**Kick-off: three-jaw gear puller for repair workshops**

Vehicle and farm-machinery repairers need a hand-held three-jaw puller to draw press-fitted gears, pulleys and bearings off shafts. The pullers they can afford bend or slip off on tight fits. We plan 20,000 a year.

**What it must do**
- Pull 40 kN with no permanent set.
- Take parts 30 to 100 mm across. Work is often oily.
- Reach a part whose back face lies 80 mm from the shaft's end, or 100 mm on the occasional deep hub. The part should come off without re-setting the tool.
- Get in behind the part where only 15 mm is free.
- Now and then, draw a ring out of a bore at a light pull, with nothing extra to buy.
- Keep the load on when the user lets go of the spanner.

**What it must fit**
- The user's 17 mm spanner, 300 mm long. The rated pull may take no more than 250 N of hand force.
- Shaft ends with a 60° centre hole, DIN 332 A2.5 (5.3 mm across at the mouth, 2.5 mm pilot).

**Limits**
- At most 1.4 kg, since one hand holds it while the other starts the pull.
- It lives in damp vans and oily drawers, and gets dropped.
- Factory cost of 18 euros at most. A workshop buys it as a consumable above that only if it never fails, and we can't promise that.

**Who makes it**
We are a hand-tool forge with its own machining and heat treatment. Dedicated tooling is fine if one year's run pays for it. Assembly is semi-skilled, with presses and spanners: no fitting or matching of pieces by hand.

The designer's answer:

## What 40 kN does to each arm

The user's only gauge of pull is spanner torque, so I size for 44.5 kN, a tenth over the target. Each hook then takes 44.5 / 3 = 14.8 kN. The load runs from the screw's thread through yoke, bolts, links and jaws to the hooks. The screw is in compression, the links in tension, and the jaws in tension and bending. Bending will set the tool's weight.

## Keeping the hooks on the part

The pull should press the hooks inward, not throw them off. I compare the layouts by the radial force on a hook as a share of its pull.

| Choice | Taken | Alternative | Why the alternative loses |
|---|---|---|---|
| Arm | Jaw on two links, its tail bearing on the yoke | Single-ended jaw pinned to the yoke | The jaw needs 113 mm from pivot to hook, not 68. Grip runs from −0.16 on 30 mm work to +0.15 on 100 mm; the links give an estimated −0.11 to +0.21 |
| Jaw blank | Forging, thin bar with wide hooks | Profile cut from 18 mm plate | Adds about 0.3 kg over three jaws, which breaks the 1.4 kg limit |
| Yoke blank | Forging | Turned and milled from 85 mm bar | About 1.1 kg of bar for a 0.2 kg piece; the cost aim rules it out |
| Thread | M14 × 2 | M12 | Its end leaves room for a pad of only 7.5 mm, which bears 2,000 MPa on its ring round the centre hole, against 910 on the M14's |
| Point | Separate hard insert | Formed on the screw | A screw as hard as the tip would be brittle |

The links are 45 mm between centres and slope outward, so their tension pulls the jaw inward. The jaw's tail meets the end of the yoke's lug, 42.5 mm from the axis, and turns that pull into grip.

The lug's end slopes 26°, so in the short reach the tail bears 6 mm behind the inner pivot. With the links at 30° the lever to the jaw's pivot is 45 cos 30° + 6 = 45 mm. If the tail touched the lug's front edge it would be 28.5 mm.

The inner pivots stand 25 mm from the axis. The link's end has a 9 mm radius and the lug's flat cheek starts at 15 mm, so they can't come much closer. The price is that on work under about 55 mm the linkage pushes the hooks slightly outward, and friction has to hold them.

## Screw and point

Torque is pull × (pitch/2π + friction at thread and pad). At a friction of 0.11 that is 44.5 × (0.318 + 0.806 + 0.33) = 65 N m. The lead angle is 2.9° against a friction angle of about 7°, so the load stays on.

The screw's weakest section is at the 4.8 mm mouth of the point's socket: 44,500 / 87 mm² = 510 MPa. The shank is 143 mm long. After the yoke's 24.5 mm and the 2 mm end chamfer, 116 mm of travel is left at full engagement. In the long reach this carries the pad at least 1 mm past the hooks. A 133 mm shank would stop it up to 9 mm short, and a part at the shaft's end would need a spacer.

The point has a 60° cone, 5.3 mm at its base, which fills the given centre hole. A 9.5 mm pad round it shares the thrust: 44,500 / 66 mm² = about 670 MPa, edge radii left out. The pad's back is a 90° cone bedded in the screw's countersink, so the thrust doesn't bend the pad.

## A jaw that is thin in the bar and wide at the hook

The bar is 10.5 mm thick and the hooks are 18 and 16 mm wide. Its worst section is about 48 mm from the pivot, where it is some 14 mm deep. The pull acts 18.3 mm off centre and gives 271 N m; a side force of about 1.2 kN adds 24 N m. Over 355 mm³ that is 830 MPa, and tension brings it to about 930 MPa. An 8 mm bar would see about 1,220 MPa before any notch, against a yield of some 1,280 MPa at 45 HRC.

The tail is needed as a lever, so its end carries a second, shorter hook facing the other way. Turned end for end, the jaw offers that hook. Turned over, it faces the long hook outward for bores. A second hole, 20 mm back, gives the deep reach. One forging does all of this.

Both seats are undercut 15°. On 100 mm work in the short reach the jaw tilts about 7° outward, so the toe's edge still bites.

## Links and bolts

Lugs and jaw bosses are both 12 mm thick, so one link and one bolt serve everywhere. A link carries up to about 12 kN (estimate). Beside its hole that is 12,000 / 34.3 mm² = 350 MPa. Each bolt sees 12,000 / 50.3 mm² = 240 MPa on each of two shear planes, both on plain shank.

## Making 20,000 a year

| Piece | No. | Material | Process | What it asks of the shape |
|---|---|---|---|---|
| Yoke | 1 | 42CrMo4 | Drop forge, mill cheeks, drill, tap, harden, blacken | 5° draft, stock on the cheeks |
| Forcing screw | 1 | 42CrMo4 | Cold head, roll thread, turn and drill end, harden, blacken | 12.7 mm blank, plain neck under the collar |
| Centre point | 1 | 100Cr6 | Cold head, knurl, harden through, polish | Radii at the feet of cone and stem |
| Jaw | 3 | 42CrMo4 | Preform, drop forge flat, machine bosses, holes and seats, harden, plate, bake at once against hydrogen cracking | Flat parting, 5° draft, ramps from bar to hooks |
| Link | 6 | C45 strip | Pierce and blank, harden, zinc plate | Holes wider than the strip is thick |
| Pivot bolt | 6 | Steel, class 10.9 | Bought, M8 × 28 | 18.5 mm of plain shank |
| Nut | 6 | Steel | Bought, M8 | 12 mm spanner, as the bolt |
| Lock washer | 6 | Spring steel | Bought, toothed | Keeps the joint's friction |

At 60,000 jaws and 120,000 links, dies should pay. Plain carbon steel is enough for the links and serves the cost aim.

## Putting it together

1. Press the point into the screw and run the screw through the yoke.
2. Lay a link on each side of a lug and pass the inner bolt, without its nut.
3. Put the jaw between the loose links and pass the outer bolt; add washer and nut.
4. Fit the inner washer and nut. Tighten both until the arm stays where it is put but swings by hand.
5. Repeat for the other two arms.

## Check against the memo

| Target | Verdict |
|---|---|
| 40 kN, no set | To be tested. At 44.5 kN I estimate 0.85 of yield in the long hooks and 0.9 in the short ones |
| Parts 30 to 100 mm | 100 mm met. At 30 mm the long hooks need a friction of about 0.11, so toes must be clean and dry: missed on oily work. Short hooks suit about 40 mm and up. On work under 55 mm a steel band, screwed up round the three jaws near the hooks and seated so that it can't slide off, must hold them in: up to an estimated 0.13 × 65 / 3 = 2.8 kN a jaw on a greased thread in the long reach, where the tail's lever is shorter, to be tried there on oily 30 mm work. The band's section, its screw and its seat on the jaws are still to be worked out |
| Reach 80 / 100 mm | Met: about 90 and 110 mm from the shaft's end. In the long reach, with the links under about 39°, the tail's end bears ahead of the lug's crest, so the hooks grip less |
| Off without re-setting | Met in both reaches on bores over 14 mm: with 116 mm of travel the pad passes the hooks. Missed on smaller bores, which won't let the screw follow the shaft. Question to the buyer: is a spacer acceptable for bores of 14 mm and less? |
| 15 mm behind the part | Met: about 12 mm |
| Ring from a bore | To be tested, light pulls only. The pull draws the hooks inward and only the tightened nuts resist; their torque, and the pull it holds, must be worked out before release |
| Load stays on | Met: 2.9° lead, against a friction angle of 5.3° even on slippery grease (0.08) |
| 17 mm spanner, 250 N | Met: 58 N m at 40 kN, 194 N |
| A2.5 centre hole | Not yet met: the cone's angle and size suit it, but the 1 mm radius at the cone's foot dents the hole's sharp mouth before the pad seats. That radius must be sunk into the pad's face. With no centre hole the cone may carry everything and will dent the shaft, so the instructions must rule such shafts out |
| 1.4 kg | To be weighed again: about 1.27 kg as drawn, nearly half of it jaws. The band and deeper jaws must share the 0.13 kg left |
| Damp, oil, drops | To be tested. The blackened yoke and screw rely on oil |
| 18 euros | Not costed. Forgings, stamped links and one common bolt serve it |
| Tooling and assembly | Die payback not costed. Assembly met: one press fit, the rest bolted, nothing matched |

The main weak spot is overload. A user pulling 250 N puts in 75 N m, past the 65 N m that the jaws are sized for. With a slippery grease (friction 0.08) 44.5 kN arrives at about 51 N m. The instructions limit the torque to 58 N m, which gives the rated pull, and call for plain oil. They won't stop everyone, and 75 N m on that grease pulls 44.5 × 75 / 51 = 65 kN. The jaws must be deepened, within the 15 mm behind the part, until a greased tool pulled to 65 kN neither breaks nor lets go, and the other loaded parts checked.

The model that follows has neither the deeper jaws, nor the band, nor the sunk radius on the point yet. All three hold up release.

design.py (build123d, millimetres) builds the pieces and their assembly, and ends with product, the parts list, where each made piece names the folder of its shop programs. Its other words: bodies: what moves as one, the first standing still; joins: how the copies of a body hold; joints: a tree, each at 0 in the pose drawn; after: joints that move first; stops: copies that meet at the end of a range; order: each copy with the way it comes from, and how far; show: about six seconds of the product at work; stands: false if it is held, hung or bolted down; comes_out: pulls right out; yearly: how many are made in a year; spec: the ratings, loads, sizes and flows of such a product; tolerances: datums, sizes and fits that matter, by piece.

FILE: design.py
"""Three-jaw reversible gear puller, 100 mm size."""
from math import copysign, radians, tan

from build123d import *


DRAFT = 5  # of both forgings
PIVOT_HOLE = 8.2  # running fit on an M8 bolt
STOCK = 1  # forged on where the links bear, then milled off
LINK_GAP = 12  # thickness of the lugs and of the jaws' bosses
CHAMFER = 0.5  # at the mouths of the yoke's bore and the jaws' holes

# Forcing screw: the collar's underside is z = 0, the end lies toward -z
THREAD_D, PITCH = 14, 2  # ISO metric M14, rolled from the end to the neck
SHANK_L, NECK_L, END_D = 143, 3, 10
HEX_AF, HEX_CORNERS, HEX_CHAMFER = 17, 19, 1.5  # for a 17 mm spanner
HEAD_H, HEAD_R = 24, 1
COLLAR_D, COLLAR_H = 20, 4.5
CROWN_D, CROWN_H = 13.5, 2.5
SOCKET_D, SOCKET_L, DRILL_ANGLE = 4, 10.5, 140  # takes the centre point's stem
MOUTH_D, MOUTH_ANGLE = 4.8, 60  # leads the stem in and clears its root
NECK_D = THREAD_D - 0.65 * PITCH  # the blank that the thread is rolled on
END_CHAMFER = (THREAD_D - END_D) / 2

# Centre point: the screw's end face is z = 0, the cone lies toward +z
PAD_D, PAD_H, PAD_R = 9.5, 2.5, 0.25  # the pad carries the thrust, the cone centres it
POINT_D, POINT_ANGLE, POINT_FLAT = 5.3, 60, 1  # fills a shaft's centre hole DIN 332 A2.5
SINK_ANGLE = 90  # the pad's back is a cone that beds in a countersink of the screw, so that the thrust does not bend it
ROOT_R = 1  # at the foot of the cone and of the stem
STEM_D, STEM_L = SOCKET_D + 0.12, 9.5  # over its knurl, a press fit in the screw
STEM_LEAD, LEAD_ANGLE = 1, 15
POINT_H = PAD_H + (POINT_D - POINT_FLAT) / 2 / tan(radians(POINT_ANGLE / 2))

# Yoke: the forging's parting is z = 0, the nose lies toward the screw's head
ARMS = 3
HUB_D, HUB_FILLET = 28, 6
LUG_END, LUG_CORNER, YOKE_EDGE = 42.5, 4.5, 2.5
LUG_BACK, LUG_FRONT = 3.5, 16.5  # a lug's depth on each side of the parting
LUG_SLOPE = 26  # its end falls away toward the work, so that the jaw's tail bears behind the pivot
NOSE_D, NOSE_TOP_D, NOSE_H, NOSE_EDGE = 25, 19.5, 4.5, 1.5
RELIEF_D, RELIEF_H, RELIEF_ANGLE = 15, 2.5, 118  # takes the screw's neck, so that the collar seats before the thread runs out
PIVOT_R, PIVOT_Z = 25, -6
CHEEK_START, CHEEK_RUNOUT = 15, 5  # the lugs' cheeks are flat from here outward
FORGED_LUG = LINK_GAP + 2 * (STOCK + LUG_FRONT * tan(radians(DRAFT)))  # its width at the parting
YOKE_TOP, YOKE_BOTTOM = LUG_BACK + NOSE_H, -LUG_FRONT

# Link
LINK_L, LINK_W, LINK_T = 45, 18, 3.5
LINK_EDGE = 0.4  # rounded by tumbling

# Jaw: the bolted hole is the origin, the long hook lies toward +x and points to -y
JAW_HOLES = (0, -20)  # short and long reach; in the long one too the shank carries the pad past the hooks, by 1
BAR_T, JAW_EDGE = 10.5, 1.5
BOSS_D, BOSS_TOP_D, BOSS_SHOULDER = 16, 13, 4
HOOK_WIDTHS = (18, 16)  # the long end's and the short end's
RAMPS = [(62, 0), (-52, -40)]  # where the bar starts to widen to each hook, and the slant of that line, which clears the links
RAMP_L, RAMP_FOOT_R, RAMP_CREST_R = 5, 10, 2
TAIL = [(-67, -0.5), (-18, -9.5)]  # bears on the end of the lug, and runs on into a swell round the two holes
BELLY = [(1, -9.5), (40, -7.5), (67.5, -13)]
LONG_TOE = [(65.5, -19.5), (73.5, -19.5)]
BACK = [(79.5, -4.5), (35, 9), (-12, 9), (-34, 8.5), (-55, 11.5)]
SHORT_TOE = [(-53.5, 18.5), (-61, 18.5)]
HEEL_R, THROAT_R, TOE_R, SWELL_R, BACK_R = 7, 3, 2.4, 20, 40
THROATS = [(69.3, -13.5), (-57, 12)]  # the corner of the seat that is milled across each hook
SEAT_W, SEAT_R = 10, 3
UNDERCUT = 15  # of both seats: at every spread the toe's edge bites, and the work meets no ramp

# Bought: JIS B 1180 small hexagon bolt, JIS B 1181 small hexagon nut, DIN 6797 J washer
BOLT_D, BOLT_PITCH, BOLT_L = 8, 1.25, 28  # ISO metric M8
BOLT_AF, BOLT_HEAD = 12, 5.5  # for a 12 mm spanner, as the nut
BOLT_PLAIN = 18.5  # a plain shank through both shear planes and under both links
NUT_H = 6.5
WASHER_D, WASHER_BORE, WASHER_T = 15, 8.4, 0.8  # its twisted teeth are drawn pressed flat
WASHER_TEETH, WASHER_ROOT, WASHER_GAP = 10, 13.2, 1.8

AXIS_Z, COLLAR_X = 44, -57.5
LINK_ANGLES = (16, 20.5, 25)  # to the screw, positive outward
JAW_ANGLES = (-13, -8.5, -13)
HEAD_SIDES = ((1, -1), (1, 1), (-1, 1))  # where the heads of each arm's inner and outer bolt lie

# Travel: an arm's two hinges limit each other, and each range is given for one setting of the other
FOLDED, LINK_SWING = -35, (11.5, 107.5)  # with its jaw at this angle to it, a link swings until the bar, or the tail, meets the screw
ASIDE = 5  # the other two arms make way by so much
OPEN_LINK, JAW_SWING = 100, (-40.5, 71)  # with its links so far out, a jaw swings from the screw to the lug
WORK_POSE = (30, 0.5)  # link and jaw: the tail on the lug, the hook behind a gear
WIDE_POSE = (47, 12)  # clear of that gear

# Load: at the full pull and a spread of 35 to 100, bar, holes and long hook reach 0.85 of their yield stress and the short hook 0.9,
# notches included. Over a spread of 55 the pull draws the hooks inward; down to 30 a friction of 0.11 keeps the long hooks on.
# The centre point bears 680 MPa on pad and cone in an A2.5 centre hole, and 910 on its pad alone.
PULL, TORQUE = 44500, 65  # N and N m, borne without permanent set
HOOK_BEARING = (67.7, -19.3)  # the work bears on the edge of the long hook's toe


def near(sketch, points):
    """The corners of a sketch at these points."""
    return [sketch.vertices().sort_by_distance(point)[0] for point in points]


def yoke_forging():
    with BuildPart() as forging:
        for z, end_draft in ((-LUG_FRONT, LUG_SLOPE), (0, 0), (LUG_BACK, DRAFT)):
            inset, reach = abs(z) * tan(radians(DRAFT)), LUG_END - abs(z) * tan(radians(end_draft))
            with BuildSketch(Plane.XY.offset(z)) as plan:
                Circle(HUB_D / 2 - inset)
                with PolarLocations(reach / 2, ARMS):
                    Rectangle(reach, FORGED_LUG - 2 * inset)
                fillet(plan.vertices().sort_by_distance((0, 0))[-2 * ARMS:], LUG_CORNER - inset)
                fillet(plan.vertices().sort_by_distance((0, 0))[:2 * ARMS], HUB_FILLET + inset)
        loft(ruled=True)
        rims = forging.edges().group_by(Axis.Z)
        fillet(rims[0] + rims[-1], YOKE_EDGE)
        with Locations((0, 0, YOKE_TOP)):
            Cone(NOSE_D / 2, NOSE_TOP_D / 2, NOSE_H + YOKE_EDGE, align=(Align.CENTER, Align.CENTER, Align.MAX))
        fillet(forging.edges().group_by(Axis.Z)[-1], NOSE_EDGE)
    return forging.part


def make_yoke():
    with BuildPart() as yoke:
        add(yoke_forging())
        with BuildSketch():  # a flat cheek on each side of each lug
            with PolarLocations(CHEEK_START + LUG_END / 2, ARMS), GridLocations(0, LINK_GAP + 2 * CHEEK_RUNOUT, 1, 2):
                SlotCenterToCenter(LUG_END, 2 * CHEEK_RUNOUT)
        extrude(amount=LUG_FRONT, both=True, mode=Mode.SUBTRACT)
        with Locations(-Plane.XY.offset(YOKE_BOTTOM)):
            CounterSinkHole(THREAD_D / 2, THREAD_D / 2 + CHAMFER, counter_sink_angle=90)
        with Locations((0, 0, YOKE_TOP - RELIEF_H)):  # the countersink runs on upward as the relief
            CounterSinkHole(THREAD_D / 2, RELIEF_D / 2, counter_sink_angle=RELIEF_ANGLE)
        with Locations((0, 0, PIVOT_Z)), PolarLocations(PIVOT_R, ARMS):
            Cylinder(PIVOT_HOLE / 2, 2 * LINK_GAP, rotation=(90, 0, 0), mode=Mode.SUBTRACT)
    return yoke.part


def head_outline():
    """Half section of the screw's head, from the neck to the axis, without the flats."""
    with BuildLine() as outline:
        FilletPolyline((NECK_D / 2, -NECK_L), (NECK_D / 2, 0), (COLLAR_D / 2, 0), (COLLAR_D / 2, COLLAR_H - HEAD_R),
                       (HEX_CORNERS / 2, COLLAR_H), (HEX_CORNERS / 2, HEAD_H - CROWN_H - HEX_CHAMFER),
                       (CROWN_D / 2, HEAD_H - CROWN_H), (CROWN_D / 2, HEAD_H), (0, HEAD_H), radius=HEAD_R)
    return outline.wire()


def sink_depth(d):
    """How far inside the screw's end its countersink, and the pad's back, have this diameter."""
    return (PAD_D - d) / 2 / tan(radians(SINK_ANGLE / 2))


def make_forcing_screw():
    with BuildPart() as screw:
        with BuildSketch(Plane.XZ):
            with BuildLine():
                add(head_outline())
                floor, mouth = SOCKET_L - SHANK_L, sink_depth(MOUTH_D) - SHANK_L
                Polyline((0, HEAD_H), (0, floor + SOCKET_D / 2 / tan(radians(DRILL_ANGLE / 2))), (SOCKET_D / 2, floor),
                         (SOCKET_D / 2, mouth + (MOUTH_D - SOCKET_D) / 2 / tan(radians(MOUTH_ANGLE / 2))), (MOUTH_D / 2, mouth),
                         (PAD_D / 2, -SHANK_L), (END_D / 2, -SHANK_L),
                         (THREAD_D / 2, END_CHAMFER - SHANK_L), (THREAD_D / 2, -NECK_L), (NECK_D / 2, -NECK_L))
            make_face()
        revolve(axis=Axis.Z)
        with BuildSketch(Plane.XY.offset(COLLAR_H)):
            Circle(COLLAR_D)
            RegularPolygon(HEX_AF / 2, 6, major_radius=False, mode=Mode.SUBTRACT)
        extrude(amount=HEAD_H, mode=Mode.SUBTRACT)
    return screw.part


def point_outline():
    """Half section of the centre point, from the stem's end to the tip."""
    with BuildLine() as outline:
        FilletPolyline((0, -STEM_L), (STEM_D / 2 - STEM_LEAD * tan(radians(LEAD_ANGLE)), -STEM_L), (STEM_D / 2, STEM_LEAD - STEM_L),
                       (STEM_D / 2, -sink_depth(STEM_D)), (PAD_D / 2, 0), (PAD_D / 2, PAD_H), (POINT_D / 2, PAD_H),
                       (POINT_FLAT / 2, POINT_H), (0, POINT_H), radius=[PAD_R, PAD_R, ROOT_R, PAD_R, PAD_R, ROOT_R, PAD_R])
    return outline.wire()


def make_centre_point():
    with BuildPart() as point:
        with BuildSketch(Plane.XZ):
            with BuildLine():
                add(point_outline())
                Line((0, POINT_H), (0, -STEM_L))
            make_face()
        revolve(axis=Axis.Z)
    return point.part


def jaw_forging():
    """One half from the parting upward, then its mirror image."""
    with BuildPart() as forging:
        with BuildSketch() as outline:
            with BuildLine():
                Polyline(*TAIL, BELLY[0])
                ThreePointArc(*BELLY)
                Polyline(BELLY[-1], *LONG_TOE, BACK[0])
                ThreePointArc(*BACK[:3])
                ThreePointArc(*BACK[2:])
                Polyline(BACK[-1], *SHORT_TOE, TAIL[0])
            make_face()
            fillet(near(outline, [TAIL[0], BACK[0]]), HEEL_R)
            fillet(near(outline, [BELLY[-1], BACK[-1]]), THROAT_R)
            fillet(near(outline, LONG_TOE + SHORT_TOE), TOE_R)
            fillet(near(outline, [TAIL[-1], BELLY[0]]), SWELL_R)
            fillet(near(outline, [BACK[2]]), BACK_R)
        extrude(amount=max(HOOK_WIDTHS) / 2 + STOCK)
        draft(forging.faces().sort_by(Axis.Z)[1:-1], Plane.XY, DRAFT)
        for (x, slant), width in zip(RAMPS, HOOK_WIDTHS):  # the bar is thinner than its hooks
            with BuildSketch(Plane(Pos(x, 0) * Rot(90, slant, 0))) as above:
                foot, crest = (0, BAR_T / 2), (copysign(RAMP_L, x), width / 2)
                Polygon((-1.5 * x, width), (-1.5 * x, BAR_T / 2), foot, crest, (x, width / 2), (x, width), align=None)
                fillet(near(above, [foot]), RAMP_FOOT_R)
                fillet(near(above, [crest]), RAMP_CREST_R)
            extrude(amount=abs(x), both=True, mode=Mode.SUBTRACT)
        side = forging.faces().filter_by(lambda face: face.normal_at().Z > 0.5)
        walls = forging.faces() - side
        fillet(side.edges() & walls.edges(), JAW_EDGE)
        for x in JAW_HOLES:
            with BuildSketch(Plane.XZ.shift_origin((x, 0, 0))) as boss:
                shoulder = (BOSS_D / 2 - BOSS_SHOULDER * tan(radians(DRAFT)), BOSS_SHOULDER)
                rim = (BOSS_TOP_D / 2, LINK_GAP / 2 + STOCK)
                Polygon((0, 0), (BOSS_D / 2, 0), shoulder, rim, (0, rim[1]), align=None)
                fillet(near(boss, [shoulder, rim]), JAW_EDGE)
            revolve(axis=Axis((x, 0, 0), (0, 0, 1)))
        mirror(about=Plane.XY)
    return forging.part


def make_jaw():
    with BuildPart() as jaw:
        add(jaw_forging())
        for side in (Plane.XY, -Plane.XY):  # faced bosses, and their holes
            with Locations(*[Pos(x, 0) * side.offset(LINK_GAP / 2).location for x in JAW_HOLES]):
                Cylinder(BOSS_D / 2, 2 * STOCK, align=(Align.CENTER, Align.CENTER, Align.MIN), mode=Mode.SUBTRACT)
                CounterSinkHole(PIVOT_HOLE / 2, PIVOT_HOLE / 2 + CHAMFER, counter_sink_angle=90)
        with BuildSketch():
            for throat, turn in zip(THROATS, (180, 0)):
                with Locations(Pos(throat) * Rot(0, 0, turn - UNDERCUT)):
                    RectangleRounded(SEAT_W, 2 * SEAT_W, SEAT_R, align=Align.MIN)
        extrude(amount=max(HOOK_WIDTHS), both=True, mode=Mode.SUBTRACT)
    return jaw.part


def make_link():
    with BuildPart() as link:
        with BuildSketch():
            SlotCenterToCenter(LINK_L, LINK_W)
            with GridLocations(LINK_L, 0, 2, 1):
                Circle(PIVOT_HOLE / 2, mode=Mode.SUBTRACT)
        extrude(amount=LINK_T)
        fillet([edge for face in link.faces().filter_by(Plane.XY) for edge in face.outer_wire().edges()], LINK_EDGE)
    return link.part


def hexagon(height, both_ends):
    """A bolt's head or a nut's body, its corners turned off at 30 degrees."""
    rise = BOLT_AF / 2 * tan(radians(30))
    with BuildPart() as body:
        with BuildSketch():
            RegularPolygon(BOLT_AF / 2, 6, major_radius=False)
        extrude(amount=height)
        with BuildSketch(Plane.XZ):
            Polygon((BOLT_AF / 2, height), (BOLT_AF, height - rise), (BOLT_AF, height), align=None)
            if both_ends:
                Polygon((BOLT_AF / 2, 0), (BOLT_AF, 0), (BOLT_AF, rise), align=None)
        revolve(axis=Axis.Z, mode=Mode.SUBTRACT)
    return body.part


def make_pivot_bolt():
    with BuildPart() as bolt:
        add(hexagon(BOLT_HEAD, False))
        Cylinder(BOLT_D / 2, BOLT_L, align=(Align.CENTER, Align.CENTER, Align.MAX))
        chamfer(bolt.edges().sort_by(Axis.Z)[0], BOLT_PITCH / 2)
    return bolt.part


def make_nut():
    with BuildPart() as nut:
        add(hexagon(NUT_H, True))
        Hole(BOLT_D / 2)
    return nut.part


def make_lock_washer():
    with BuildPart() as washer:
        with BuildSketch():
            Circle(WASHER_D / 2)
            Circle(WASHER_BORE / 2, mode=Mode.SUBTRACT)
            with PolarLocations(WASHER_ROOT / 4, WASHER_TEETH):
                Rectangle(WASHER_ROOT / 2, WASHER_GAP, mode=Mode.SUBTRACT)
        extrude(amount=WASHER_T)
    return washer.part


# Each arm lies in a plane through the screw: x along the screw, y outward, z along the bolts
CENTRE = Pos(0, 0, AXIS_Z)
ALONG_SCREW = CENTRE * Rot(0, -90, 0)
INNER = [CENTRE * Rot(90 + 360 / ARMS * i, 0, 0) * Pos(0, PIVOT_R) * Rot(0, 0, LINK_ANGLES[i]) for i in range(ARMS)]
OUTER = [INNER[i] * Pos(LINK_L, 0) * Rot(0, 0, JAW_ANGLES[i] - LINK_ANGLES[i]) for i in range(ARMS)]
BOLTS = [pivot * Rot(90 - 90 * side, 0, 0) for i in range(ARMS) for pivot, side in zip((INNER[i], OUTER[i]), HEAD_SIDES[i])]
OUTSIDE = LINK_GAP / 2 + LINK_T

if __name__ == "__main__":
    jaw, link, bolt, nut, washer = make_jaw(), make_link(), make_pivot_bolt(), make_nut(), make_lock_washer()
    assembly = Compound(children=[
        ALONG_SCREW * Pos(0, 0, -PIVOT_Z) * make_yoke(),  # Yoke-1
        ALONG_SCREW * Pos(0, 0, -COLLAR_X) * make_forcing_screw(),  # Forcing screw-1
        ALONG_SCREW * Pos(0, 0, -COLLAR_X - SHANK_L) * Rot(180, 0, 0) * make_centre_point(),  # Centre point-1
        *[pivot * jaw for pivot in OUTER],  # Jaw
        *[pivot * Pos(LINK_L / 2, 0, z) * link for pivot in INNER for z in (LINK_GAP / 2, -OUTSIDE)],  # Link
        *[place * Pos(0, 0, OUTSIDE) * bolt for place in BOLTS],  # Pivot bolt
        *[place * Pos(0, 0, -OUTSIDE - WASHER_T) * washer for place in BOLTS],  # Lock washer
        *[place * Pos(0, 0, -OUTSIDE - WASHER_T - NUT_H) * nut for place in BOLTS],  # Nut
    ])

DEGREES_PER_MM = 360 / PITCH
SCREW_IN = -COLLAR_X - (YOKE_TOP - PIVOT_Z)
SCREW_OUT = SCREW_IN - SHANK_L - POINT_H


def arms_at(link_angle, jaw_angle):
    """Joint values that bring all links and jaws to these angles with the screw."""
    swings = [link_angle - angle for angle in LINK_ANGLES]
    return {f"swing {i + 1}": swings[i] for i in range(ARMS)} | {f"tilt {i + 1}": jaw_angle - JAW_ANGLES[i] - swings[i] for i in range(ARMS)}


def arm_joints(i):
    """Both hinges stay set by friction: nut and toothed washer press the links on the lug and the boss."""
    n, axis = i + 1, INNER[i].z_axis.direction
    return [{"name": f"swing {n}", "type": "hinge", "on": "yoke", "moves": f"links {n}", "at": INNER[i].position, "axis": axis,
             "range": [angle - LINK_ANGLES[i] for angle in LINK_SWING],
             "after": {f"swing {k + 1}": ASIDE for k in range(ARMS) if k != i} | {f"tilt {n}": FOLDED + LINK_ANGLES[i] - JAW_ANGLES[i]},
             "holds_by": [f"Link-{2 * n}", "Yoke-1"]},
            {"name": f"tilt {n}", "type": "hinge", "on": f"links {n}", "moves": f"jaw {n}", "at": OUTER[i].position, "axis": axis,
             "range": [arms_at(OPEN_LINK, angle)[f"tilt {n}"] for angle in JAW_SWING], "after": {f"swing {n}": OPEN_LINK - LINK_ANGLES[i]},
             "holds_by": [f"Link-{2 * n}", f"Jaw-{n}"]}]


def arm_steps(i):
    """The links hang loose on the inner bolt while the jaw goes between them; the nuts come last."""
    axis = INNER[i].z_axis.direction
    (bolt, *nut), outer = ([{"put": [f"{piece}-{2 * i + k + 1}"], "from": axis * HEAD_SIDES[i][k] * side, "travel": travel}
                            for piece, side, travel in (("Pivot bolt", 1, 2 * BOLT_L), ("Lock washer", -1, BOLT_L), ("Nut", -1, BOLT_L))] for k in (0, 1))
    links = [{"put": [f"Link-{2 * i + k}"], "from": axis * side, "travel": BOLT_L} for k, side in ((1, 1), (2, -1))]
    return [*links, bolt, {"put": [f"Jaw-{i + 1}"], "from": OUTER[i].y_axis.direction, "travel": LINK_L}, *outer, *nut]


product = {
    "name": "Three-jaw gear puller",
    "yearly": 20000,
    "stands": False,  # a hand tool: it is held, then hangs on the work
    "pieces": {
        "Yoke": {"folder": "yoke", "material": "alloy steel 42CrMo4", "finish": "blackened steel",
                 "threads": [{"male": False, "d": THREAD_D, "pitch": PITCH, "from": [0, 0, YOKE_BOTTOM], "to": [0, 0, YOKE_TOP - RELIEF_H]}]},
        "Forcing screw": {"folder": "forcing_screw", "material": "alloy steel 42CrMo4", "finish": "blackened steel",
                          "threads": [{"male": True, "d": THREAD_D, "pitch": PITCH, "from": [0, 0, -SHANK_L], "to": [0, 0, -NECK_L]}]},
        "Centre point": {"folder": "centre_point", "material": "bearing steel 100Cr6", "finish": "polished steel"},
        "Jaw": {"folder": "jaw", "material": "alloy steel 42CrMo4", "finish": "satin chrome"},
        "Link": {"folder": "link", "material": "steel C45", "finish": "zinc steel"},
        "Pivot bolt": {"bought": "hexagon bolt M8 x 28, class 10.9, JIS B 1180 small, short thread", "material": "steel", "finish": "zinc steel",
                       "threads": [{"male": True, "d": BOLT_D, "pitch": BOLT_PITCH, "from": [0, 0, -BOLT_L], "to": [0, 0, -BOLT_PLAIN]}]},
        "Lock washer": {"bought": "internally toothed lock washer M8, DIN 6797 J", "material": "spring steel", "finish": "zinc steel"},
        "Nut": {"bought": "hexagon nut M8, class 10T, JIS B 1181 small", "material": "steel", "finish": "zinc steel",
                "threads": [{"male": False, "d": BOLT_D, "pitch": BOLT_PITCH, "from": [0, 0, 0], "to": [0, 0, NUT_H]}]},
    },
    # Unbolted, a jaw also goes in by its other hole or end for end; only the short-reach setting is listed
    "bodies": {
        "yoke": ["Yoke-1"],
        "screw": ["Forcing screw-1", "Centre point-1"],
        **{f"links {n}": [f"{piece}-{k}" for piece in ("Link", "Pivot bolt", "Lock washer", "Nut") for k in (2 * n - 1, 2 * n)] for n in range(1, ARMS + 1)},
        **{f"jaw {n}": [f"Jaw-{n}"] for n in range(1, ARMS + 1)},
    },
    "joins": [["Centre point-1", "Forcing screw-1", "press"]],

    "tolerances": {  # the knurl grips at both ends of its band
        "Centre point": {"features": [{"at": [STEM_D / 2, 0, -STEM_L / 2], "size": [-0.03, 0.03]}]},
        "Forcing screw": {"features": [{"at": [SOCKET_D / 2, 0, SOCKET_L / 2 - SHANK_L], "size": "H10"}]},
    },
    "joints": [
        {"name": "screw", "type": "screw", "on": "yoke", "moves": "screw", "at": CENTRE.position, "axis": [1, 0, 0], "pitch": PITCH,
         "range": [SCREW_OUT * DEGREES_PER_MM, SCREW_IN * DEGREES_PER_MM], "comes_out": True,
         "after": arms_at(*WIDE_POSE)},
        *[joint for i in range(ARMS) for joint in arm_joints(i)],
    ],

    "stops": [{"joint": "screw", "at": SCREW_IN * DEGREES_PER_MM, "between": ["Forcing screw-1", "Yoke-1"]},
              *[{"joint": f"tilt {n}", "at": arms_at(OPEN_LINK, angle)[f"tilt {n}"], "between": [f"Jaw-{n}", other]}
                for n in range(1, ARMS + 1) for angle, other in zip(JAW_SWING, ("Forcing screw-1", "Yoke-1"))]],
    "order": [{"group": "spindle", "steps": [{"put": ["Forcing screw-1"]}, {"put": ["Centre point-1"], "from": [1, 0, 0], "travel": 2 * STEM_L}]},
              {"put": ["Yoke-1"]}, {"put": ["@spindle"], "from": [-1, 0, 0], "travel": SHANK_L},
              *[step for i in range(ARMS) for step in arm_steps(i)]],
    "show": [
        {"move": {**arms_at(*WIDE_POSE), "screw": -30 * DEGREES_PER_MM}, "seconds": 1.8},
        {"move": arms_at(*WORK_POSE), "seconds": 1},
        {"move": {"screw": 28 * DEGREES_PER_MM}, "seconds": 3, "steady": True},
        {"move": arms_at(*WIDE_POSE), "seconds": 0.8},
    ],
    "spec": {
        # The work also bears radially on each hook; only the pull along the screw is listed
        "loads": [{"joint": "screw", "newton_metres": TORQUE},
                  *[{"on": f"Jaw-{i + 1}", "newtons": round(PULL / ARMS), "way": [1, 0, 0], "at": (OUTER[i] * Pos(HOOK_BEARING)).position} for i in range(ARMS)]],
    },
}
